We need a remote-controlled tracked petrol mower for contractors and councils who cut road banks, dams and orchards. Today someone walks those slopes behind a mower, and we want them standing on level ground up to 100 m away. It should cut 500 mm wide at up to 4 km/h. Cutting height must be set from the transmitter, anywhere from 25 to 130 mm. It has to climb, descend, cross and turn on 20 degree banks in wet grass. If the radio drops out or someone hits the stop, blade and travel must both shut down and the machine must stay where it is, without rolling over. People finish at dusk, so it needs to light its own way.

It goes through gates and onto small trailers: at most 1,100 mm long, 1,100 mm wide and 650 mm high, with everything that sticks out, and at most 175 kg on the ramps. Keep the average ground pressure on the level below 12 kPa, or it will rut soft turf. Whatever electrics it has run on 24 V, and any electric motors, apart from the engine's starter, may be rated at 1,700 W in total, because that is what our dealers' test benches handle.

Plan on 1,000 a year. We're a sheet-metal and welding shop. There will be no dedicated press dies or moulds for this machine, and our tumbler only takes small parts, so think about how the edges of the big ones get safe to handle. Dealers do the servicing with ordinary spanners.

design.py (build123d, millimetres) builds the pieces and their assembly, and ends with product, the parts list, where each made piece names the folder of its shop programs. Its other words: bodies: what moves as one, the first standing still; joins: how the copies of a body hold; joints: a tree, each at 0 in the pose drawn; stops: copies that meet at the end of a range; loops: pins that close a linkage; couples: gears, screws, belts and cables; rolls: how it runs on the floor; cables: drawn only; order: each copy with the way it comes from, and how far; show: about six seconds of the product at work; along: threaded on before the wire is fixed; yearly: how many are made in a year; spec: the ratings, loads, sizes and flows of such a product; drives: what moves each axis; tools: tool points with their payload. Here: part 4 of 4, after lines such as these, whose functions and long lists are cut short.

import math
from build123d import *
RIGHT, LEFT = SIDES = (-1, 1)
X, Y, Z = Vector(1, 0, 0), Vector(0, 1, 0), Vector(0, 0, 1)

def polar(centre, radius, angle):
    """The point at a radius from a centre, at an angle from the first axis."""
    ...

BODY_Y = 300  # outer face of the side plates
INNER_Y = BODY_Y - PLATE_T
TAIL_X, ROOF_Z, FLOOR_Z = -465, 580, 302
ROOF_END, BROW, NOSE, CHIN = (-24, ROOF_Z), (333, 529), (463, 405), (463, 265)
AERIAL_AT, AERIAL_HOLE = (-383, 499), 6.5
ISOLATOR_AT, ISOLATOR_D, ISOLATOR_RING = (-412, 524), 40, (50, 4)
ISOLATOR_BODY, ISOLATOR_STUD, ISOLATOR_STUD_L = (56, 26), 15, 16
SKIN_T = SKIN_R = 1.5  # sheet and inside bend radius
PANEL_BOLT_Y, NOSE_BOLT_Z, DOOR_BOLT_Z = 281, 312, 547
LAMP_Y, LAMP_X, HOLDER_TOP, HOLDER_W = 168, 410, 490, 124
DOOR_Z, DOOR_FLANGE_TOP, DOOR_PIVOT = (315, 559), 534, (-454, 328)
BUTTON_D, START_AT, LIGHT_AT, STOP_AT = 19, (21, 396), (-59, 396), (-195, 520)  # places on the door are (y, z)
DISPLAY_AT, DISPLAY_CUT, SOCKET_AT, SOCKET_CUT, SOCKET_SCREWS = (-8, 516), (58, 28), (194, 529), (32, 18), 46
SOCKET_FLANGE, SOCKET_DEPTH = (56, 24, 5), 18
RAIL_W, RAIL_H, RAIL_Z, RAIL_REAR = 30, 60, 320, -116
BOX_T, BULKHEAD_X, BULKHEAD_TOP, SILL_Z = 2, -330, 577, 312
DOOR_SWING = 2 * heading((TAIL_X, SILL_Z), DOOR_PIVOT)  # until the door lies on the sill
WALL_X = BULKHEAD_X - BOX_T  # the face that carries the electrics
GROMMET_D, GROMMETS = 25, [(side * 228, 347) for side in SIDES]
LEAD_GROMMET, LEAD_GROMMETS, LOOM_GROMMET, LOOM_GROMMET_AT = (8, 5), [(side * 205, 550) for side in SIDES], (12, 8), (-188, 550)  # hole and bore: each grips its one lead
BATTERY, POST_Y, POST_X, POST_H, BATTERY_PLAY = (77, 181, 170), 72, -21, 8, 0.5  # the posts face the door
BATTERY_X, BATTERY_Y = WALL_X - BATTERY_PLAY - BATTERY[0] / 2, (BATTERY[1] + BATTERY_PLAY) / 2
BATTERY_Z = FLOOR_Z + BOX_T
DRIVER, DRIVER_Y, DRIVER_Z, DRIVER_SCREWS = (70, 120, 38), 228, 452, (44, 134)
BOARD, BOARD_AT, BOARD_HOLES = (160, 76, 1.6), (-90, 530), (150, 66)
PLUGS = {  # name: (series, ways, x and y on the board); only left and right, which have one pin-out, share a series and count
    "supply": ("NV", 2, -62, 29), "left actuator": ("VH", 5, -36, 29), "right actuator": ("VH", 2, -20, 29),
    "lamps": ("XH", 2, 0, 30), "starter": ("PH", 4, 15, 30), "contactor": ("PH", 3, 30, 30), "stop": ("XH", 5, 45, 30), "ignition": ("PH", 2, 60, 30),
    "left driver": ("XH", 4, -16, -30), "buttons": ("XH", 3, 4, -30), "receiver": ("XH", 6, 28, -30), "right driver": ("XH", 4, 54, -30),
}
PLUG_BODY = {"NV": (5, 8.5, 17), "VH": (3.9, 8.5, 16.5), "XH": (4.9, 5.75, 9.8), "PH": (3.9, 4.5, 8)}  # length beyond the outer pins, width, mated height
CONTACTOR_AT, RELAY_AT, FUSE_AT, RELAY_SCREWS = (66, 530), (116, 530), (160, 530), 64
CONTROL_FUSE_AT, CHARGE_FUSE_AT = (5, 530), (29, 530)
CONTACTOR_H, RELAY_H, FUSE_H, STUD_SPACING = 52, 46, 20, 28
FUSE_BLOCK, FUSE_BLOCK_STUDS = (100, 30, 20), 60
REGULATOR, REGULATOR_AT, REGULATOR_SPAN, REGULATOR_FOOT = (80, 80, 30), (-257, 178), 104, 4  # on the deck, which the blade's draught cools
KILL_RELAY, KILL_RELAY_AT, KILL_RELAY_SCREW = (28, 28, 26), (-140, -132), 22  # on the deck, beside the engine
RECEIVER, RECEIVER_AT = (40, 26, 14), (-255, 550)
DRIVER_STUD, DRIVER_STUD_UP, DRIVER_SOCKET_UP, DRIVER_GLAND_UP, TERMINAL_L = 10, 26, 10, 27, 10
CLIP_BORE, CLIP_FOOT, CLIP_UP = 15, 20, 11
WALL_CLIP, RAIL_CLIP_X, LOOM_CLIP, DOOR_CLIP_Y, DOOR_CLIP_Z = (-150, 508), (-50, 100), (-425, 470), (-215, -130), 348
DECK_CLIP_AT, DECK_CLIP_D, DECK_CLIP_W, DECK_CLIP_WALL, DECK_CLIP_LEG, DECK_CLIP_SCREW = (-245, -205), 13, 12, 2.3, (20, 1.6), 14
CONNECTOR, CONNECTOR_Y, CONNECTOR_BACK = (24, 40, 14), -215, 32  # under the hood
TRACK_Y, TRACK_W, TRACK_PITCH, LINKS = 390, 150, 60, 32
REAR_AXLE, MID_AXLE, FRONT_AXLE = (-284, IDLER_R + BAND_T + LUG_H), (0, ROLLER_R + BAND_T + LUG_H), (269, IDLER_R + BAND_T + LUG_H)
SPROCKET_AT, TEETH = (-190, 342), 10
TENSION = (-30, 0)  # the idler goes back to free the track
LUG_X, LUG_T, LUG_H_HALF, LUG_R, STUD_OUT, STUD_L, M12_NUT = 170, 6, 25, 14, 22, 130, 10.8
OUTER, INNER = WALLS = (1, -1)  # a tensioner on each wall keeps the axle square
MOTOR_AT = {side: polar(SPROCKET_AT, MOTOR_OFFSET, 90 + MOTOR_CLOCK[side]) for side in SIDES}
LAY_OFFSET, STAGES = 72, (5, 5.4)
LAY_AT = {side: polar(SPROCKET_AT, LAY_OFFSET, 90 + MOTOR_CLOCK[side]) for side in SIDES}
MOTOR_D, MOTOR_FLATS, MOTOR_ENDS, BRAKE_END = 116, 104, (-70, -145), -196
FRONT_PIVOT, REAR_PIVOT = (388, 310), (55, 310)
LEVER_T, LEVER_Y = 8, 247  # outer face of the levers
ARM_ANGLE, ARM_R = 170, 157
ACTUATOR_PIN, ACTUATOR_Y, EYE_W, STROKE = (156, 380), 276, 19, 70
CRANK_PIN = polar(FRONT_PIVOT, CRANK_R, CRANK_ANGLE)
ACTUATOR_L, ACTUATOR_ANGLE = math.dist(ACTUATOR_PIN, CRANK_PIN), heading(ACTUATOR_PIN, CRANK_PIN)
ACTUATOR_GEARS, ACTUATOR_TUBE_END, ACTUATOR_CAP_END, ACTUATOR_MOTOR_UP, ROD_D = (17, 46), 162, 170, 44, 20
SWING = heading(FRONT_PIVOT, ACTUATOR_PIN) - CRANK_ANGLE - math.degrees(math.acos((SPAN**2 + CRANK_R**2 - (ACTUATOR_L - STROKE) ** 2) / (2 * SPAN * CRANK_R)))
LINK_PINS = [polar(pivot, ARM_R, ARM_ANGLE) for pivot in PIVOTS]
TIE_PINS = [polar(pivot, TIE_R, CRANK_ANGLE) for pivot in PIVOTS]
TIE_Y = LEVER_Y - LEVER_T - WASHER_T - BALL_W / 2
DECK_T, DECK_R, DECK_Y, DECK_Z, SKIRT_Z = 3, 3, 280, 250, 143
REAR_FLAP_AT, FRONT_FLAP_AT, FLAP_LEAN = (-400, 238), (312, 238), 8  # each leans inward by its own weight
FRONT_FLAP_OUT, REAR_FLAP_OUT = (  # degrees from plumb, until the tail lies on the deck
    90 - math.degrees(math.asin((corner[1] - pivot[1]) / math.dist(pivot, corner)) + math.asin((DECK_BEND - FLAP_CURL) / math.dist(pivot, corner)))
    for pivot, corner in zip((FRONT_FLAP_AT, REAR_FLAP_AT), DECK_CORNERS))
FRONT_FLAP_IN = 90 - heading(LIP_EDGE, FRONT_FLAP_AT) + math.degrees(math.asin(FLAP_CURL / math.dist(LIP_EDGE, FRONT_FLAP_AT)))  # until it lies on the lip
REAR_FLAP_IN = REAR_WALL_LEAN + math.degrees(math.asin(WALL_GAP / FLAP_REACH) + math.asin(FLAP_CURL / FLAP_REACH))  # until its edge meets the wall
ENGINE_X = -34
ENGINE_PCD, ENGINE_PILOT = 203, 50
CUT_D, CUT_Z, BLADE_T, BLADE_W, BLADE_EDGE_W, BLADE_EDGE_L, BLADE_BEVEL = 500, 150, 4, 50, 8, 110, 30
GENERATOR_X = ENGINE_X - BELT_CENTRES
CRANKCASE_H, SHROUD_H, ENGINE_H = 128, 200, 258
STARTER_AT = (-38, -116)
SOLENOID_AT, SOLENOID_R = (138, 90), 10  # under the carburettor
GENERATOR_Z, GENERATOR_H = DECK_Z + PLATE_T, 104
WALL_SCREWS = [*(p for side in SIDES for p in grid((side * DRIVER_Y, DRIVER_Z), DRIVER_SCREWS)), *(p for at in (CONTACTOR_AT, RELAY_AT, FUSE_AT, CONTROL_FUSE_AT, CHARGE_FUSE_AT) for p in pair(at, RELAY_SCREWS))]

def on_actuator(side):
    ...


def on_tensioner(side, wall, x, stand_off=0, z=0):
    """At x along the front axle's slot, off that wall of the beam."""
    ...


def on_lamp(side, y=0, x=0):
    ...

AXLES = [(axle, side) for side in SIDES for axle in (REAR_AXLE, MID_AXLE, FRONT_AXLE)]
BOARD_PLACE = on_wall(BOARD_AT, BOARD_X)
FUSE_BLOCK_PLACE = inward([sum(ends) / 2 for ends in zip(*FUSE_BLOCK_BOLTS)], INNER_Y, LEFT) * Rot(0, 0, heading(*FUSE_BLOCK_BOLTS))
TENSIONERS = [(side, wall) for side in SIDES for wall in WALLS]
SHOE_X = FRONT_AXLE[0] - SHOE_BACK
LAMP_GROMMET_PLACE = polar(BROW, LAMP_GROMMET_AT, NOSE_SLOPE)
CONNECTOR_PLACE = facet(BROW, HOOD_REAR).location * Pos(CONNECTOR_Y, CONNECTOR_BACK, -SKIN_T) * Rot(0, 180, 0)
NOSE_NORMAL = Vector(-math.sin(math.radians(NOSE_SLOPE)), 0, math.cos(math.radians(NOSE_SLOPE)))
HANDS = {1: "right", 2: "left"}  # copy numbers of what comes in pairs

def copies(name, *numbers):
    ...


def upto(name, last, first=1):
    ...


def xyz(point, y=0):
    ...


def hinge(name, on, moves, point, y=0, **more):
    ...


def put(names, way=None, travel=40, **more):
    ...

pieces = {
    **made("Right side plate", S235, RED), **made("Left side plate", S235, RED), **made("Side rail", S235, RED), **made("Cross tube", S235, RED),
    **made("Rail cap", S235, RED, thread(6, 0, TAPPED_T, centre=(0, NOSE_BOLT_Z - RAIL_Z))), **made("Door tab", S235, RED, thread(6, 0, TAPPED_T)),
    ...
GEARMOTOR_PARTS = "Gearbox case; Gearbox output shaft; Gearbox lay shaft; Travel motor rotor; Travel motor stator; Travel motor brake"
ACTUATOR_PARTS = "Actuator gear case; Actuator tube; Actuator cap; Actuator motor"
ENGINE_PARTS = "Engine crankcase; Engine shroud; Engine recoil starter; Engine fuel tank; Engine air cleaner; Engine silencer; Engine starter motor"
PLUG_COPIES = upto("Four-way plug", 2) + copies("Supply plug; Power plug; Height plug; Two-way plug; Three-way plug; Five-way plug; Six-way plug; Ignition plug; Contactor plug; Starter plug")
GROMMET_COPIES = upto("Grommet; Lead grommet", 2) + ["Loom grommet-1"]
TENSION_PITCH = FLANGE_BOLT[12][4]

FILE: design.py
TENSION_TURNS, NUT_TURNS = (way / TENSION_PITCH * 360 for way in (-TENSION[0], SHOE_X - LUG_X - LUG_T / 2 - M12_NUT))
DOOR_BOLT_TURNS = 11 * 360
WALL_NAMES = {OUTER: "outer", INNER: "inner"}
WHEEL_NAMES = ("rear idler", "roller", "front idler")


def wheel_copy(n, k):
    return f"Roller-{n}" if k == 1 else f"Idler-{2 * n - 1 + k // 2}"


def lever_parts(*numbers):
    return copies("Lever hub; Outer lever bush; Inner lever bush; Rod end ball; Tie bolt; Tie bolt washer; Tie bolt nut", *numbers)


bodies = {
    "frame": ["Right side plate-1"],
    "front levers": copies("Front lever; Crank boss; Crank pin; Crank pin washer; Crank pin nut; Cross bar plug; Hanger bush", 1, 2) + ["Cross bar-1"] + lever_parts(1, 2),
    "deck": copies(f"Deck; Deck cross rib; {ENGINE_PARTS}; Generator plate; Generator stator; V-belt; Belt guard; Deck clip; Deck clip nut; Deck clip screw")
    + copies("Regulator; Ignition relay; Relay nut; Relay screw") + upto("Deck rib; Flap rod; Regulator nut; Regulator bolt", 2) + upto("Engine bolt", 3)
    + upto("Deck hanger; Hanger pin; Generator plate nut; Guard nut; Flap bolt; Generator bolt; Generator plate bolt; Guard bolt", 4),
    "blade": copies("Engine crankshaft; Crankshaft key; Engine pulley; Blade adapter; Blade; Blade washer; Blade bolt") + upto("Blade drive bolt", 2),
    "generator": copies("Generator rotor; Generator key; Generator pulley; Pulley washer; Pulley bolt"),
    "front flap": ["Front flap-1"],
    "rear flap": ["Rear flap-1"],
    "door": copies("Rear door; Start button; Light button; Emergency stop button; Emergency stop head; Charging socket; Battery display") + upto("Button nut", 3) + upto("Door clip; Socket screw", 2),
}
joints = [
    hinge("lift", "frame", "front levers", FRONT_PIVOT, range=[-SWING, 0]),
    hinge("deck", "front levers", "deck", LINK_PINS[0], range=[0, SWING]),
    {"name": "blade", "type": "hinge", "on": "deck", "moves": "blade", "at": [ENGINE_X, 0, DECK_Z], "axis": [0, 0, -1]},
    {"name": "generator", "type": "hinge", "on": "deck", "moves": "generator", "at": [GENERATOR_X, 0, DECK_Z], "axis": [0, 0, -1]},
    hinge("front flap", "deck", "front flap", FRONT_FLAP_AT, slack=True, range=[-FRONT_FLAP_OUT - FLAP_LEAN, FRONT_FLAP_IN - FLAP_LEAN]),
    hinge("rear flap", "deck", "rear flap", REAR_FLAP_AT, slack=True, range=[FLAP_LEAN - REAR_FLAP_IN, REAR_FLAP_OUT + FLAP_LEAN]),
    hinge("door", "frame", "door", DOOR_PIVOT, range=[-DOOR_SWING, 0], after={f"{hand} door bolt": DOOR_BOLT_TURNS for hand in HANDS.values()}, holds_by=["Door washer-1", "Rear door-1"]),
]
couples = [{"follows": "generator", "drive": "blade", "between": ["Generator pulley-1", "Engine pulley-1"], "belt": "V-belt-1"}]
drives = [{"joint": "blade", "by": ["Engine crankcase-1", "Engine crankshaft-1"], "rated": 13, "peak": 14, "speed": 19200}]
stops = [{"joint": "door", "at": 0, "between": ["Rear door-1", "Door tab-1"]}, {"joint": "door", "at": -DOOR_SWING, "between": ["Rear door-1", "Rear box-1"]}]
stops += [{"joint": joint["name"], "at": end, "between": [*bodies[joint["moves"]], "Deck-1"]} for joint in joints if joint.get("slack") for end in joint["range"]]
loops = []
# Welds are MIG: fillets, and a plug weld at each stud.
joins = [
    ["Cross bar-1", "Front lever-1", "weld"], ["Cross bar-1", "Front lever-2", "weld"], ["Data plate-1", "Right side plate-1", "glue"], ["Receiver-1", "Rear box-1", "glue"],
    ["Battery display-1", "Rear door-1", "snap"], ["Crankshaft key-1", "Engine crankshaft-1", "press"], ["Generator key-1", "Generator rotor-1", "press"],
    *[[nut, "Rear box-1", "press"] for nut in upto("Bulkhead nut", len(WALL_SCREWS)) + upto("Standoff", 4) + upto("Strap nut", 2)],
    *[[nut, "Deck-1", "press"] for nut in upto("Generator plate nut; Guard nut", 4) + upto("Regulator nut", 2) + copies("Deck clip nut; Relay nut")],
    *[[rib, "Deck-1", "weld"] for rib in upto("Deck rib", 2) + ["Deck cross rib-1"]], *[[rib, "Deck cross rib-1", "weld"] for rib in upto("Deck rib", 2)],
    *[[clip_copy, "Rear door-1", "glue"] for clip_copy in upto("Door clip", 2)], *[[nut, "Rear cover-1", "press"] for nut in upto("Cover nut", 8)], *[[nut, "Hood-1", "press"] for nut in upto("Hood nut", 12)],
    *[[grommet, "Rear box-1", "snap"] for grommet in GROMMET_COPIES], *[[plug, "Control board-1", "solder"] for plug in PLUG_COPIES],
    *[[f"Deck hanger-{k}", "Deck-1", "weld"] for k in range(1, 5)], *[[f"Rail clip-{k}", f"Side rail-{(k + 1) // 2}", "glue"] for k in range(1, 5)],
    ["Lamp connector-1", "Hood-1", "glue"], ["Loom clip-1", "Right side plate-1", "glue"], ["Battery pad-1", "Battery strap-1", "glue"], ["Cover seal-1", "Rear cover-1", "glue"],
    *[[f"{bush}-{k}", f"Lever hub-{k}", "press"] for bush in ("Outer lever bush", "Inner lever bush") for k in range(1, 5)],
]
for n, hand in HANDS.items():
    side, plate, rail_copy, beam_copy = SIDES[n - 1], f"{hand.capitalize()} side plate-1", f"Side rail-{n}", f"Track beam-{n}"
    tensioners = {OUTER: 2 * n - 1, INNER: 2 * n}
    bodies |= {
        f"{hand} sprocket": copies("Gearbox output shaft; Sprocket key; Sprocket; Sprocket washer; Sprocket bolt", n),
        f"{hand} lay shaft": copies("Gearbox lay shaft", n),
        f"{hand} rotor": copies("Travel motor rotor", n),
        f"{hand} tensioner": copies("Tension shoe; Shoe end; Tension stud; Tension lock nut", *tensioners.values()) + copies("Axle; Axle spacer; Outer axle bolt; Inner axle bolt", 3 * n) + copies("Wheel bearing inner ring", 6 * n - 1, 6 * n),
        f"{hand} door bolt": copies("Door bolt", n),
        f"{hand} rear lever": copies("Rear lever", n) + lever_parts(n + 2),
        f"{hand} tie rod": copies("Tie rod", n) + copies("Rod end; Tie rod nut", n, n + 2),
        f"{hand} actuator": copies(ACTUATOR_PARTS, n),
        f"{hand} actuator rod": copies("Actuator rod", n),
    }
    joints += [
        hinge(f"{hand} track", "frame", f"{hand} sprocket", SPROCKET_AT, side * TRACK_Y),
        hinge(f"{hand} lay shaft", "frame", f"{hand} lay shaft", LAY_AT[side], side * INNER_Y),
        hinge(f"{hand} rotor", "frame", f"{hand} rotor", MOTOR_AT[side], side * INNER_Y),
        {"name": f"{hand} tension", "type": "slide", "on": "frame", "moves": f"{hand} tensioner", "at": xyz(FRONT_AXLE, side * TRACK_Y), "axis": [1, 0, 0], "range": list(TENSION),  # a stretched track lets it go on forward in its slots
         "after": {f"{hand} {word} tension nut": TENSION_TURNS for word in WALL_NAMES.values()}, "holds_by": copies("Tension nut; Tension lug", tensioners[OUTER])},
        {"name": f"{hand} door bolt", "type": "screw", "on": "frame", "moves": f"{hand} door bolt", "at": [TAIL_X, side * PANEL_BOLT_Y, DOOR_BOLT_Z], "axis": [-1, 0, 0], "pitch": 1,
         "range": [0, DOOR_BOLT_TURNS], "comes_out": True},
        hinge(f"{hand} rear lever", "frame", f"{hand} rear lever", REAR_PIVOT, side * LEVER_Y, range=[-SWING, 0]),
        hinge(f"{hand} tie rod", "front levers", f"{hand} tie rod", TIE_PINS[0], side * TIE_Y, range=[0, SWING]),  # a ball joint at each end
        hinge(f"{hand} actuator pivot", "frame", f"{hand} actuator", ACTUATOR_PIN, side * ACTUATOR_Y, range=[-2, 4]),
        {"name": f"{hand} actuator", "type": "slide", "on": f"{hand} actuator", "moves": f"{hand} actuator rod", "at": xyz(ACTUATOR_PIN, side * ACTUATOR_Y), "axis": xyz(polar((0, 0), 1, ACTUATOR_ANGLE)), "range": [-STROKE, 0]},
    ]
    loops += [
        {"between": [f"{hand} actuator rod", "front levers"], "at": xyz(CRANK_PIN, side * ACTUATOR_Y), "axis": [0, 1, 0]},
        {"between": [f"{hand} tie rod", f"{hand} rear lever"], "at": xyz(TIE_PINS[1], side * TIE_Y), "axis": [0, 1, 0]},
        {"between": [f"{hand} rear lever", "deck"], "at": xyz(LINK_PINS[1], side * (LEVER_Y - LEVER_T / 2)), "axis": [0, 1, 0], "type": "slot", "along": xyz(polar((0, 0), 1, ARM_ANGLE))},
    ]
    couples += [
        {"follows": f"{hand} lay shaft", "drive": f"{hand} track", "ratio": -STAGES[1], "between": copies("Gearbox lay shaft; Gearbox output shaft", n), "unit": True},
        {"follows": f"{hand} rotor", "drive": f"{hand} lay shaft", "ratio": -STAGES[0], "between": copies("Travel motor rotor; Gearbox lay shaft", n), "unit": True},
    ]
    drives += [
        {"joint": f"{hand} track", "by": copies("Travel motor stator; Travel motor rotor", n), "rated": 62, "peak": 150, "speed": 667, "brake": True},  # 4 km/h; the brake holds a 30 degree bank three times over
        # Both actuators are wired in parallel and move as one axis; their brake is the self-locking screw
        {"joint": f"{hand} actuator", "by": copies("Actuator tube; Actuator rod", n), "rated": 1500, "peak": 1500, "speed": 12, "brake": True},
    ]
    stops += [
        {"joint": f"{hand} actuator", "at": 0, "between": copies("Actuator rod; Actuator cap", n)},
        {"joint": f"{hand} actuator", "at": -STROKE, "between": copies("Actuator rod; Actuator tube", n)},
        {"joint": f"{hand} tension", "at": 0, "between": copies("Tension lock nut; Tension lug", tensioners[OUTER])},
        {"joint": f"{hand} tension", "at": TENSION[0], "between": [f"Outer axle bolt-{3 * n}", beam_copy]},
    ]
    joins += [
        *[[piece, plate, "weld"] for piece in [*copies("Side rail; Lower rail; Knee; Door tab; Beam bridge", n), *copies("Beam gusset", 2 * n - 1, 2 * n), *upto("Cross tube", 2), "Rear box-1"]],
        *[[piece, rail_copy, "weld"] for piece in copies("Rail cap; Actuator lug; Rear post; Front post", n) + copies("Pivot boss", n, n + 2)],
        *[[piece, f"Lower rail-{n}", "weld"] for piece in copies("Rear post; Front post; Knee", n)], [f"Knee-{n}", "Cross tube-2", "weld"],
        *[[piece, beam_copy, "weld"] for piece in copies("Beam bridge", n) + copies("Beam gusset; Tension lug; Lug rib", 2 * n - 1, 2 * n)],
        [f"Crank boss-{n}", f"Front lever-{n}", "weld"], [f"Lever hub-{n}", f"Front lever-{n}", "weld"], [f"Lever hub-{n + 2}", f"Rear lever-{n}", "weld"],
        [f"Hanger bush-{n}", f"Front lever-{n}", "press"], [f"Wall clip-{n}", plate, "glue"],
        [f"Cross bar plug-{n}", "Cross bar-1", "press"], [f"Lamp lens-{n}", f"Lamp base-{n}", "glue"],
        [f"Lamp holder-{n}", "Hood-1", "weld"], [f"Lamp grommet-{n}", "Hood-1", "snap"], [f"Sprocket key-{n}", f"Gearbox output shaft-{n}", "press"],
        *[[nut, f"Lamp holder-{n}", "press"] for nut in copies("Lamp nut", 2 * n - 1, 2 * n)],
    ]
    for wall, k in tensioners.items():
        name = f"{hand} {WALL_NAMES[wall]} tension nut"
        bodies[name] = copies("Tension nut", k)
        joints.append({"name": name, "type": "screw", "on": f"{hand} tensioner", "moves": name, "at": list(on_tensioner(side, wall, LUG_X, STUD_OUT)), "axis": [1, 0, 0],
                       "pitch": TENSION_PITCH, "range": [0, NUT_TURNS]})
        stops.append({"joint": name, "at": NUT_TURNS, "between": copies("Tension nut; Shoe end", k)})
        joins += [[*copies(pieces_welded, k), "weld"] for pieces_welded in ("Tension stud; Shoe end", "Shoe end; Tension shoe", "Lug rib; Tension lug")]
    for k, word in enumerate(WHEEL_NAMES):
        name, axle_n = f"{hand} {word}", 3 * n - 2 + k
        rings = (2 * axle_n - 1, 2 * axle_n)
        bodies[name] = [wheel_copy(n, k), f"Circlip-{axle_n}", *copies("Wheel bearing outer ring", *rings)]
        joints.append(hinge(name, f"{hand} tensioner" if k == 2 else "frame", name, AXLES[k][0], side * TRACK_Y))
        if word != "roller":
            couples.append({"follows": name, "drive": f"{hand} track", "between": [wheel_copy(n, k), f"Sprocket-{n}"], "belt": f"Track-{n}"})
        joins += [[f"Circlip-{axle_n}", wheel_copy(n, k), "snap"], *[[ring, wheel_copy(n, k), "press"] for ring in copies("Wheel bearing outer ring", *rings)]]

AHEAD, BEHIND, ABOVE, BELOW = (1, 0, 0), (-1, 0, 0), (0, 0, 1), (0, 0, -1)


def outside(n):
    return 0, SIDES[n - 1], 0


def inside(n):
    return 0, -SIDES[n - 1], 0


def both(name, way, count=1, travel=40):
    """One step for each side, with count copies a side."""
    return [put(upto(name, n * count, (n - 1) * count + 1), way(n), travel) for n in HANDS]


def side_weldment(n):
    gussets = copies("Beam gusset", 2 * n - 1, 2 * n)
    return {"group": f"{HANDS[n]} side", "steps": [
        put(f"{HANDS[n].capitalize()} side plate-1"), put(f"Lower rail-{n}", inside(n)), put(f"Side rail-{n}", inside(n)), put(copies("Rail cap; Front post", n), AHEAD), put(copies("Rear post; Knee", n), BEHIND),
        put(copies("Pivot boss", n, n + 2), inside(n)), put(copies("Actuator lug; Door tab", n), inside(n)), put(gussets, outside(n)), put(f"Beam bridge-{n}", outside(n)), put(f"Track beam-{n}", outside(n), 140),
        *[put(f"{piece}-{k}", way, 60) for piece, way in (("Tension lug", BELOW), ("Lug rib", ABOVE)) for k in (2 * n - 1, 2 * n)]]}


def wheel_steps(n, k):
    axle_n = 3 * n - 2 + k
    name = f"{HANDS[n]} {WHEEL_NAMES[k]} set"
    return [{"group": name, "steps": [
        put(wheel_copy(n, k)), *[put(copies("Wheel bearing outer ring; Wheel bearing inner ring", ring), outside(n)) for ring in (2 * axle_n - 1, 2 * axle_n)],
        put(f"Circlip-{axle_n}", outside(n)), put(f"Axle-{axle_n}", inside(n), 80), put(f"Axle spacer-{axle_n}", outside(n))]}, put(f"@{name}", BELOW, 160)]


def bush_steps(k, n):
    return [put(f"Outer lever bush-{k}", outside(n), 15), put(f"Inner lever bush-{k}", inside(n), 15)]


order = [
    {"group": "rear box", "steps": [put("Rear box-1"), put(upto("Bulkhead nut", len(WALL_SCREWS)) + upto("Standoff", 4), AHEAD, 15), put(upto("Strap nut", 2), BELOW, 10)]},
    put("@rear box"), put("Cross tube-2", AHEAD),
    side_weldment(1), put("@right side", outside(1)), put("Cross tube-1", BELOW),
    side_weldment(2), put("@left side", outside(2)),  # the frame is coated here, and each other weldment before its bought parts go in
    {"group": "front levers", "steps": [put("Cross bar-1"), *both("Front lever", outside, travel=15), *both("Lever hub", outside), *both("Crank boss", outside), *bush_steps(1, 1), *bush_steps(2, 2),
                                        *both("Hanger bush", outside, travel=15), *both("Cross bar plug", outside)]},
    put("@front levers", ABOVE, 300),
    *[step for n in HANDS for step in ({"group": f"{HANDS[n]} rear lever", "steps": [put(f"Rear lever-{n}"), put(f"Lever hub-{n + 2}", outside(n)), *bush_steps(n + 2, n)]}, put(f"@{HANDS[n]} rear lever", inside(n)))],
    *[put(copies("Pivot sleeve", n, n + 2), inside(n), 60) for n in HANDS],
    *[step for n in HANDS for step in (put(copies("Pivot bolt", n, n + 2), outside(n), 100), put(copies("Pivot washer", n, n + 2), inside(n), 25), put(copies("Pivot nut", n, n + 2), inside(n), 25))],
    *[step for n in HANDS for k in range(3) for step in wheel_steps(n, k)],
    *[step for k in range(1, len(TENSIONERS) + 1) for step in (
        {"group": f"shoe {k}", "steps": [put(f"Tension shoe-{k}"), put(f"Shoe end-{k}", BEHIND, 10), put(f"Tension stud-{k}", BEHIND, 10), put(f"Tension nut-{k}", BEHIND, 100)]}, put(f"@shoe {k}", AHEAD, 100))],
    put(upto("Tension lock nut", len(TENSIONERS)), BEHIND, 80), *[put(upto("Inner axle bolt", 3 * n, 3 * n - 2), path=[[0, -SIDES[n - 1] * 50, 0], [0, 0, -120]]) for n in HANDS],
    *both("Outer axle bolt", outside, 3),
    *[put(copies(GEARMOTOR_PARTS, n), inside(n), 140, path=[[0, -SIDES[n - 1] * 140, 0], [0, 0, 320]]) for n in HANDS],
    *both("Gearbox bolt", outside, 4), put(upto("Sprocket key", 2), ABOVE, 10), *both("Sprocket", outside, travel=80), *both("Sprocket washer", outside), *both("Sprocket bolt", outside),
    put(upto("Track", 2), in_place="wound"),
    *[step for n in HANDS for step in (
        *[{"group": f"rod end {k}", "steps": [put(copies("Rod end; Rod end ball", k)), put(f"Tie rod nut-{k}", way, 25)]} for k, way in ((n, BEHIND), (n + 2, AHEAD))],
        {"group": f"{HANDS[n]} tie rod", "steps": [put(f"Tie rod-{n}"), put(f"@rod end {n}", AHEAD), put(f"@rod end {n + 2}", BEHIND)]},
        put(copies("Tie bolt washer", n, n + 2), inside(n), 20), put(f"@{HANDS[n]} tie rod", inside(n)), put(copies("Tie bolt", n, n + 2), inside(n), 50),
        put(copies("Tie bolt nut", n, n + 2), outside(n), 20))],
    {"group": "deck", "steps": [
        put("Deck-1"), put(upto("Deck rib", 2), path=[[45, 0, 0], [0, 0, -120]]), put("Deck cross rib-1", BELOW, 120), put(upto("Deck hanger; Guard nut", 4), ABOVE),
        put(upto("Generator plate nut", 4) + upto("Regulator nut", 2) + copies("Deck clip nut; Relay nut"), BELOW, 10),
        *[step for k, flap_name in ((1, "Front flap"), (2, "Rear flap")) for step in (
            {"group": flap_name.lower(), "steps": [put(f"{flap_name}-1"), put(f"Flap rod-{k}", outside(2), 560)]}, put(f"@{flap_name.lower()}", AHEAD if k == 1 else BEHIND, 60))],
        *[put(copies("Flap bolt", n, n + 2), outside(n)) for n in HANDS],
        {"group": "generator", "steps": [put(copies("Generator stator; Generator rotor")), put("Generator plate-1", BELOW), put(upto("Generator bolt", 4), BELOW)]},
        put("@generator", ABOVE, 60), put(upto("Generator plate bolt", 4), ABOVE, 20),
        put(copies("Deck clip; Ignition relay; Regulator"), ABOVE), put(copies("Deck clip screw; Relay screw") + upto("Regulator bolt", 2), ABOVE)]},
    put("@deck", BELOW, 420), *[put(copies("Hanger pin", n, n + 2), inside(n), 30) for n in HANDS],
    put(copies(f"{ENGINE_PARTS}; Engine crankshaft"), ABOVE, 420), put(upto("Engine bolt", 3), BELOW), put(copies("Crankshaft key; Generator key"), AHEAD, 10),
    put(copies("Engine pulley; Generator pulley"), BELOW, 80), put("Pulley washer-1", BELOW), put("Pulley bolt-1", BELOW), put("V-belt-1", in_place="wound"),
    put("Belt guard-1", BELOW, 100), put(upto("Guard bolt", 4), BELOW), put("Blade adapter-1", BELOW, 70), put("Blade-1", BELOW), put("Blade washer-1", BELOW),
    put(["Blade bolt-1", *upto("Blade drive bolt", 2)], BELOW, 50), *both("Wall clip", inside), put("Loom clip-1", inside(1)), put(upto("Rail clip", 4), ABOVE),
    *[step for n in HANDS for step in (
        put(copies(f"{ACTUATOR_PARTS}; Actuator rod", n), ABOVE, 240), put(f"Eye spacer-{n}", ABOVE), put(copies("Eye pin; Crank pin", n), outside(n), 60),
        put(copies("Eye pin washer; Crank pin washer", n), inside(n), 15), put(copies("Eye pin nut; Crank pin nut", n), inside(n), 15))],
    put(GROMMET_COPIES, AHEAD, 8), put("Generator fuse-1", inside(2), 20), put(upto("Fuse block bolt", 2), outside(2)),
    put(upto("Motor driver; Branch fuse", 2) + copies("Main contactor; Starter relay; Main fuse; Receiver"), BEHIND, 40), put(upto("Bulkhead screw", len(WALL_SCREWS)), BEHIND, 15),
    {"group": "board", "steps": [put("Control board-1"), put(PLUG_COPIES, BEHIND, 10)]}, put("@board", BEHIND), put(upto("Board screw", 4), BEHIND, 10),
    put(copies("Isolator switch; Isolator key"), inside(2), 36), put("Isolator nut-1", outside(2)), put(copies("Aerial; Data plate"), outside(1)), put("Aerial nut-1", inside(1), 12),
    *[put(f"Battery-{n}", path=[[-35, 0, 0], [0, 0, 14], [-120, 0, 0]]) for n in HANDS],
    {"group": "strap", "steps": [put("Battery strap-1"), put("Battery pad-1", BELOW)]}, put("@strap", path=[[0, 0, 10], [-150, 0, 0]]), put(upto("Strap bolt", 2), ABOVE, 15),
    {"group": "door", "steps": [put("Rear door-1"), put(upto("Door clip", 2), AHEAD), put(copies("Start button; Light button; Emergency stop button; Emergency stop head; Battery display"), BEHIND, 45),
                                put(upto("Button nut", 3) + ["Charging socket-1"], AHEAD, 45), put(upto("Socket screw", 2), BEHIND, 15)]},
    put("@door", BEHIND, 60), put(copies("Door washer", 1, 3), AHEAD, 30), *both("Hinge bolt", outside),
    *[put(piece, path=[[0, -SIDES[n - 1] * 45, 0], [0, 0, 280]]) for n in HANDS for piece in (f"Door washer-{2 * n}", f"Door nut-{n}")], put(upto("Door bolt", 2), BEHIND),
    {"group": "cover", "steps": [put("Rear cover-1"), *both("Cover nut", inside, 4, 10), put("Cover seal-1", BELOW)]}, put("@cover", ABOVE, 80), *both("Cover bolt", outside, 4),
    {"group": "hood", "steps": [
        put("Hood-1"), *both("Hood nut", inside, 6, 10),
        *[step for n in HANDS for step in ({"group": f"{HANDS[n]} lamp holder", "steps": [put(f"Lamp holder-{n}"), put(copies("Lamp nut", 2 * n - 1, 2 * n), BEHIND, 10)]}, put(f"@{HANDS[n]} lamp holder", NOSE_NORMAL))],
        put(upto("Lamp grommet", 2), -NOSE_NORMAL, 10), put("Lamp connector-1", BELOW), *[put(copies("Lamp base; Lamp lens", n), AHEAD) for n in HANDS], put(upto("Lamp screw", 4), AHEAD)]},
    put("@hood", (1, 0, 1), 200), *both("Hood bolt", outside, 6), put(upto("Nose bolt", 2), AHEAD),
]


def cable(d, finish, *points):
    """Points are (place, direction) or (place, direction, body); the direction may be None between the ends."""
    places = [Vector(point[0]) for point in points]
    ways = [Vector(point[1]) if point[1] else places[k + 1] - places[k - 1] for k, point in enumerate(points)]
    return {"d": d, "finish": finish, "through": [[point[2] if len(point) > 2 else "frame", list(place), list(way.normalized())] for point, place, way in zip(points, places, ways)]}


def via(*places, body="frame"):
    return [(place, None, body) for place in places]


def onto(terminal):
    return terminal[0], -Vector(terminal[1]), *terminal[2:]


def relay_stud(centre, height, side):
    return (WALL_X - height - 14, centre[0], centre[1] + side * STUD_SPACING / 2), BEHIND


def relay_lug(centre, height, side, way):
    """A ring lug that leaves the stud sideways."""
    return Vector(relay_stud(centre, height, side)[0]) + X * 2 + Y * math.copysign(4, way[1]), way


def battery_post(side, pole, way):
    return Vector(BATTERY_X + POST_X, side * BATTERY_Y + pole * POST_Y, BATTERY_Z + BATTERY[2] + POST_H - 3) + Vector(*way[:2]).normalized() * 7, way


def driver_stud(side, pole, way=BEHIND):
    return (WALL_X - DRIVER_STUD_UP - 3, side * (DRIVER_Y + pole * DRIVER_STUD), DRIVER_Z + DRIVER[1] / 2 + 7), way


def plug(name):
    series, _, x, y = PLUGS[name]
    return (BOARD_PLACE * Pos(x, y, BOARD[2] + PLUG_BODY[series][2])).position, BEHIND


def through_grommet(centre, y=0, z=0):
    """y runs outward."""
    return (BULKHEAD_X - BOX_T / 2, centre[0] + math.copysign(1, centre[0]) * y, centre[1] + z), AHEAD


def rolling_loop(side):
    """From the bulkhead to the deck, with slack for the whole lift."""
    bow = [((-160, 222, 343), 1, 0, 0, "frame"), ((-130, 219, 331), 1, -0.1, -1, "frame"), ((-118, 215, 301), 0, -0.1, -1, "deck"), ((-130, 210, 271), -1, -0.1, -1, "deck"),
           ((-160, 206, DECK_CLIP_Z), -1, 0, 0, "deck")]
    return [(*through_grommet(GROMMETS[side > 0], 0, -3.5), "frame"), *[((x, side * y, z), (ahead, side * outward, up), body) for (x, y, z), ahead, outward, up, body in bow]]


def button_tabs(centre):
    return Vector(TAIL_X + 34, *centre) - Z * 1.4, ABOVE, "door"


def strand(path, across, up, first=Y):
    """The points of one cable in a bundle that follows a path, off its middle by across and up."""
    points = []
    for place, way, body in path:
        way = Vector(way).normalized()
        first = (first - way * first.dot(way)).normalized()
        points.append((Vector(place) + first * across + way.cross(first) * up, way, body))
    return points


def door_strand(k):
    return strand(DOOR_LOOM, *polar((0, 0), 3.3, 60 * k), X)


FUSE_IN, FUSE_OUT = relay_stud(FUSE_AT, FUSE_H, -1), relay_stud(FUSE_AT, FUSE_H, 1)
CONTROL_IN, CONTROL_OUT, CHARGE_IN, CHARGE_OUT = [relay_stud(centre, FUSE_H, side) for centre in (CONTROL_FUSE_AT, CHARGE_FUSE_AT) for side in (1, -1)]
CONTACTOR_IN, STARTER_IN = relay_stud(CONTACTOR_AT, CONTACTOR_H, 1), relay_stud(RELAY_AT, RELAY_H, 1)
ISOLATOR_IN, ISOLATOR_OUT = [((ISOLATOR_AT[0] + side * ISOLATOR_STUD, INNER_Y - ISOLATOR_BODY[1] - ISOLATOR_STUD_L, ISOLATOR_AT[1]), (0, -1, 0)) for side in (1, -1)]
GENERATOR_FUSE_IN, GENERATOR_FUSE_OUT = [((FUSE_BLOCK_PLACE * Pos(side * FUSE_BLOCK_STUDS / 2, 0, FUSE_BLOCK[2] + TERMINAL_L)).position, (0, -1, 0)) for side in SIDES]
LIVE, RETURN = "red rubber", "black rubber"
FEED_D, BRANCH_D = 9, 7.5  # 25 and 16 mm2
DECK_CLIP_Z, DOOR_CLIP_X = DECK_Z + DECK_CLIP_D / 2 + DECK_CLIP_WALL, TAIL_X + SKIN_T + CLIP_UP
DECK_LOOP = [
    *rolling_loop(RIGHT), ((*DECK_CLIP_AT, DECK_CLIP_Z), BEHIND, "deck"), ((-276, -196, DECK_CLIP_Z), (-1, 1, 0), "deck"),
    ((-286, -171, DECK_CLIP_Z), (0, 1, 0), "deck"), ((-276, -146, DECK_CLIP_Z), (1, 1, 0), "deck"), ((-250, -136, DECK_CLIP_Z), AHEAD, "deck"),
]
CHARGE_LOOP = [*rolling_loop(LEFT), ((REGULATOR_AT[0] + REGULATOR[0] / 2, 206, DECK_CLIP_Z), BEHIND, "deck")]
DOOR_LOOM = [  # it crosses to the door along the hinge line
    ((LOOM_CLIP[0], -250, 520), (0, -1, -0.4), "frame"), ((LOOM_CLIP[0], -277, 500), (0, -1, -1.3), "frame"), ((LOOM_CLIP[0], CLIP_UP - INNER_Y, LOOM_CLIP[1]), BELOW, "frame"),
    ((-427, -284, 372), BELOW, "frame"), ((-434, -266, 340), (-0.4, 1, -0.6), "frame"), *[((DOOR_CLIP_X, y, DOOR_CLIP_Z), (0, 1, 0), "door") for y in DOOR_CLIP_Y],
]

# The electrics but for the lamp loom. Cables are silicone, those of 6 mm 10 mm2; each ring lug has a rubber boot.
# BATTERY, 24 V, 78 A rated and 189 A peak: two 12 V blocks in series, through the 175 A main fuse, which bears that peak and guards the 25 mm2 feed. The charging socket feeds it through a 10 A branch fuse.
# CHARGE, 28 V, 43 A: from the generator through the regulator and the 60 A generator fuse to the battery's side of the main fuse, so that a blown main fuse leaves every load dead.
# SWITCHED, 24 V, 189 A peak: behind the 200 A isolator; contactor and starter relay, and through the other 10 A branch fuse the control board and the battery display.
# DRIVE, 24 V, 2 x 39 A rated and 2 x 94 A peak: behind the 200 A contactor, 16 mm2 to each driver; from its keyed plug, three 6 mm2 phases and a lead for brake and Hall sensors go to its motor.
# SAFE, 24 V, 2.0 A: from the board's 3 A fuse through the emergency stop button; it feeds the coils of contactor, starter relay, lift relays and ignition relay, and the 10 W fuel solenoid beside the last.
#   The stop button so cuts travel and lift, drops both brakes, earths the magneto and shuts off the fuel. So does the isolator, and the board when the radio link is lost.
#   The ignition relay stands beside the engine and earths the magneto when at rest: a plug that backs out, or a broken core in the loop, stops the engine.
# LOGIC, 5 V, 0.5 A: converter on the board; controller, receiver and the lift's potentiometer. The board sends each driver a pulse and an enable line, and reads both buttons. It ramps the speed, and limits reverse to 2 km/h.
# Two relays on the board reverse both lift actuators (2 x 2.1 A, own end switches), and three more cores in the left one's lead serve its potentiometer; transistors switch the lamps (0.5 A) and the coils.
cables = [
    cable(FEED_D, RETURN, battery_post(RIGHT, LEFT, (0, 1, 0)), onto(battery_post(LEFT, RIGHT, (0, -1, 0)))),
    cable(FEED_D, LIVE, battery_post(LEFT, LEFT, (1, 0, 0.6)), (Vector(FUSE_IN[0]) - Z * 4, (0.1, 0, 1))),
    cable(FEED_D, LIVE, relay_lug(FUSE_AT, FUSE_H, 1, (-0.6, 1, -0.2)), onto(ISOLATOR_IN)),
    cable(FEED_D, LIVE, ISOLATOR_OUT, *via((-428, 160, 544)), onto(relay_lug(CONTACTOR_AT, CONTACTOR_H, 1, (-0.6, 1, 0)))),
    cable(6, LIVE, ISOLATOR_OUT, *via((-425, 156, 529)), onto(STARTER_IN)),
    cable(BRANCH_D, LIVE, relay_lug(CONTACTOR_AT, CONTACTOR_H, -1, (-0.8, 1, -0.2)), *via((-426, 124, 510), (-412, 188, 510)), onto(driver_stud(LEFT, -1, (-1, -0.4, 0)))),
    cable(BRANCH_D, LIVE, relay_lug(CONTACTOR_AT, CONTACTOR_H, -1, (-0.4, -1, -0.2)), *via((-408, 0, 506), (-402, -170, 506)), onto(driver_stud(RIGHT, -1, (-1, 0.6, 0)))),
    cable(BRANCH_D, RETURN, battery_post(RIGHT, RIGHT, (-0.2, -1, 0.4)), *via((-394, -208, 502)), onto(driver_stud(RIGHT, 1, (-1, 0.5, -0.1)))),
    cable(BRANCH_D, RETURN, battery_post(RIGHT, RIGHT, (-0.6, 1, 0.2)), *via((-424, -80, 488), (-428, 110, 488), (-410, 208, 499)), onto(driver_stud(LEFT, 1, (-1, -0.4, -0.1)))),
    cable(6, LIVE, relay_lug(RELAY_AT, RELAY_H, -1, (-0.6, -1, -0.7)), *via((-412, 70, 498), (-416, -150, 492), (-420, -218, 410), (-388, -223, 356), (-354, -225, 342)), *strand(DECK_LOOP, 3.1, -1.5),
          *via((-170, -150, 262), (-118, -202, 284), (-80, -200, 312), body="deck"), ((ENGINE_X + STARTER_AT[0], STARTER_AT[1] - 42, DECK_Z + 70), (0, 1, 0), "deck")),
    cable(6, RETURN, driver_stud(RIGHT, 1, (-1, -0.3, 0)), *via((-404, -246, 492), (-414, -236, 410), (-384, -231, 346)), *strand(DECK_LOOP, -3.1, -1.5),
          *via((-185, -126, 260), body="deck"), ((*polar((ENGINE_X, 0), ENGINE_PCD / 2 + 11.5, 220), DECK_Z + 9), (*polar((0, 0), 1, 40), 0), "deck")),
    cable(3, RETURN, plug("ignition"), *via((-384, -176, 548), (-396, -256, 480), (-398, -244, 390), (-364, -230, 349)), *strand(DECK_LOOP, 0, 2.2),
          ((KILL_RELAY_AT[0] - KILL_RELAY[0] / 2, KILL_RELAY_AT[1], DECK_Z + 12), AHEAD, "deck")),
    cable(4, RETURN, ((*KILL_RELAY_AT, DECK_Z + KILL_RELAY[2]), ABOVE, "deck"), *via((-166, -92, 352), body="deck"),  # two cores: the magneto and the engine's earth
          ((*polar((ENGINE_X, 0), 126, 210), DECK_Z + CRANKCASE_H + 10), (*polar((0, 0), 1, 30), 0.4), "deck")),
    cable(3, RETURN, ((KILL_RELAY_AT[0] + 8, KILL_RELAY_AT[1] + 8, DECK_Z + KILL_RELAY[2]), ABOVE, "deck"),  # from the relay's coil round the engine's rear to the fuel solenoid
          *via((-138, -60, 304), (-140, 10, 304), (-108, 92, 304), (-30, 122, 304), (46, 112, 302), body="deck"),
          ((ENGINE_X + SOLENOID_AT[0] - SOLENOID_R, SOLENOID_AT[1], DECK_Z + 52), AHEAD, "deck")),
    cable(8, RETURN, ((GENERATOR_X, 55, GENERATOR_Z + 92), (0, 1, 0), "deck"), ((GENERATOR_X, 96, 306), (0, 0.2, -1), "deck"), ((GENERATOR_X, REGULATOR_AT[1] - REGULATOR[1] / 2, DECK_Z + 13), (0, 1, 0), "deck")),
    cable(6, LIVE, GENERATOR_FUSE_IN, *via((-412, 240, 392), (-388, 231, 354), (-358, 231, 342)), *strand(CHARGE_LOOP, 3.1, -1.5)),
    cable(6, RETURN, driver_stud(LEFT, 1, (-1, 0, 0)), *via((-396, 232, 496), (-404, 222, 410), (-382, 223, 350)), *strand(CHARGE_LOOP, -3.1, -1.5)),
    cable(6, LIVE, GENERATOR_FUSE_OUT, *via((-385, 214, 476), (-382, 184, 498)), (Vector(FUSE_IN[0]) + Y * 4, (0.6, -1, 0.4))),
    cable(4, LIVE, FUSE_OUT, *via((-388, 150, 556), (-392, 70, 562), (-386, 36, 552)), onto(CHARGE_IN)),
    cable(4, LIVE, CONTACTOR_IN, *via((-416, 44, 546), (-402, 12, 543)), onto(CONTROL_IN)),
    cable(3, LIVE, CONTROL_OUT, *via((-384, -6, 530), (-380, -22, 552)), onto(plug("supply"))),
    cable(3, RETURN, driver_stud(LEFT, 1, (-1, 0, 1)), *via((-384, 206, 528), (-406, 130, 528), (-414, 60, 528), (-388, -20, 538)), onto(plug("supply"))),
    cable(3, LIVE, CHARGE_OUT, *via((-400, 10, 520), (-420, -120, 530)), *door_strand(0), *via((-452, 10, 348), (-452, 76, 400), (-440, 146, 488), (-432, 180, 519), body="door"),
          ((TAIL_X + SOCKET_DEPTH, SOCKET_AT[0] - 6, SOCKET_AT[1]), BEHIND, "door")),
    cable(3, RETURN, driver_stud(RIGHT, 1, (-1, 0.6, 0.5)), *via((-404, -226, 528)), *door_strand(1), *via((-452, 14, 344), (-452, 80, 397), (-440, 152, 486), (-432, 192, 515), body="door"),
          ((TAIL_X + SOCKET_DEPTH, SOCKET_AT[0] + 6, SOCKET_AT[1]), BEHIND, "door")),
    cable(3, RETURN, plug("supply"), *via((-390, -50, 556), (-420, -130, 540)), *door_strand(2), *via((-452, -40, 366), (-448, -20, 440), (-434, -12, 496), body="door"),
          ((TAIL_X + 16, *DISPLAY_AT), (-1, 0, 0.5), "door")),
    cable(4, RETURN, plug("contactor"), *via((-376, -96, 548), (-372, 0, 532)), ((WALL_X - 30, CONTACTOR_AT[0] - 22, CONTACTOR_AT[1]), (0, 1, 0))),
    cable(4, RETURN, plug("starter"), *via((-378, -80, 570), (-372, 70, 570), (-362, 104, 568)), ((WALL_X - 30, RELAY_AT[0], RELAY_AT[1] + 20), BELOW)),
    cable(3, RETURN, plug("stop"), *via((-392, -150, 552), (-416, -206, 538)), *door_strand(3), *via((-452, -102, 372), (-448, -130, 440), (-434, -188, 488), body="door"), button_tabs(STOP_AT)),
    cable(3, RETURN, plug("buttons"), *via((-390, -110, 504), (-416, -180, 518)), *door_strand(4), *via((-444, -84, 352), (-432, -62, 374), body="door"), button_tabs(LIGHT_AT)),
    cable(3, RETURN, plug("buttons"), *via((-392, -106, 500), (-418, -176, 513)), *door_strand(5), *via((-444, -8, 350), (-432, 18, 374), body="door"), button_tabs(START_AT)),
    cable(5, RETURN, plug("receiver"), *via((-378, -150, 512), (-378, -226, 540)), ((WALL_X - RECEIVER[2], *RECEIVER_AT), AHEAD)),
    cable(2, RETURN, ((WALL_X - RECEIVER[2], RECEIVER_AT[0] - 12, RECEIVER_AT[1]), BEHIND), *via((-374, -268, 524)), ((AERIAL_AT[0], 12 - BODY_Y, AERIAL_AT[1]), (0, -1, 0))),
    cable(LOOM_GROMMET[1], RETURN, plug("lamps"), ((-396, -138, 556), (0, -1, 0)), ((-346, LOOM_GROMMET_AT[0], LOOM_GROMMET_AT[1]), AHEAD), through_grommet(LOOM_GROMMET_AT), *via((-255, -246, 545)),
          ((WALL_CLIP[0], CLIP_UP - INNER_Y, WALL_CLIP[1] + 2.5), (1, 0, -0.1)), *via((0, -278, 464), (150, -258, 470)), ((CONNECTOR_PLACE * Pos(0, CONNECTOR[1] / 2, CONNECTOR[2] / 2)).position, (1, 0, -0.1))),
]

for n, hand in HANDS.items():
    side = SIDES[n - 1]
    brake = polar(MOTOR_AT[side], 45, 255)
    cables += [
        *[cable(d, RETURN, ((WALL_X - DRIVER_GLAND_UP, side * (DRIVER_Y + y), DRIVER_Z - DRIVER[1] / 2 - TERMINAL_L), BELOW), through_grommet(GROMMETS[n - 1], y, z),
                *via((-290, side * (202 + y), 357), (brake[0] - 12, side * (138 + y), brake[1] - 40)), (xyz(brake, side * (INNER_Y + BRAKE_END + 24 + y)), xyz(polar((0, 0), 1, 75))))
          for d, y, z in ((9, -2, 4.5), (4, 4.8, 3.5))],
        cable(4, RETURN, plug(f"{hand} driver"), *via(*[(-374, -170, 524), (-358, -212, 541)] if side == RIGHT else [(-378, -40, 498), (-372, 110, 492), (-352, 176, 512), (-346, 208, 540)]),
              ((WALL_X - DRIVER_SOCKET_UP, side * DRIVER_Y, DRIVER_Z + DRIVER[1] / 2 + TERMINAL_L), BELOW)),
        cable(LEAD_GROMMET[1], RETURN, plug(f"{hand} actuator"), *via(*[(-404, -110, 566), (-398, -186, 560)] if side == RIGHT else [(-398, -20, 564), (-404, 100, 564), (-384, 186, 562)]), through_grommet(LEAD_GROMMETS[n - 1]),
              *via((-255, side * 264, 532)), ((WALL_CLIP[0], side * (INNER_Y - CLIP_UP), WALL_CLIP[1] - 4.5), (1, 0, -0.1)), *via((-112, side * 284, 450), (-94, side * 282, 385)),
              *[((x, side * (INNER_Y - RAIL_W / 2), RAIL_Z + RAIL_H / 2 + CLIP_UP), AHEAD) for x in RAIL_CLIP_X], *via((134, side * 279, 394)),
              ((on_actuator(side) * Pos(ACTUATOR_GEARS[0], 0, ACTUATOR_MOTOR_UP)).position, AHEAD, f"{hand} actuator")),
        cable(4, RETURN, ((CONNECTOR_PLACE * Pos(-5 * side, -CONNECTOR[1] / 2, CONNECTOR[2] / 2)).position, (1, 0, -0.3)), *via((345, -204, 490) if side == RIGHT else (346, -150, 488), (364, side * LAMP_Y - 14, 461)),
              (xyz(LAMP_GROMMET_PLACE, side * LAMP_Y), NOSE_NORMAL + X / 2), (on_lamp(side).position, AHEAD)),
    ]

SHOW_RUN = 600

product = {
    "name": "Remote-controlled tracked lawn mower",
    "yearly": 1000,
    "pieces": pieces,
    "bodies": bodies,
    "joins": joins,
    "joints": joints,
    "stops": stops,
    "loops": loops,
    "couples": couples,
    "drives": drives,
    "tools": [{"on": "Blade-1", "at": [ENGINE_X, 0, CUT_Z], "payload_kg": 0}],
    "rolls": {"along": [1, 0, 0], "wheels": [[f"{hand} roller", f"Roller-{n}"] for n, hand in HANDS.items()]},  # they roll on the tracks, which lie on the floor
    "cables": cables,
    "order": order,
    "show": [
        {"move": {"right actuator": -STROKE}, "seconds": 1.5},
        {"move": {"blade": 2880, "roll": SHOW_RUN, **{f"{hand} track": 360 * SHOW_RUN / (TEETH * TRACK_PITCH) for hand in HANDS.values()}}, "seconds": 2.5, "steady": True},
        {"move": {"right actuator": 0}, "seconds": 1.5},
    ],
    "spec": {
        "size": [NOSE[0] - TAIL_X, 2 * TRACK_Y + TRACK_W, ROOF_Z], "grams": 155000, "volts": 24, "watts": 1700, "use": "vehicle, outdoor",
        "loads": [{"joint": "blade", "newton_metres": 14}, *[{"joint": f"{hand} track", "newton_metres": 62} for hand in HANDS.values()]],
    },
}
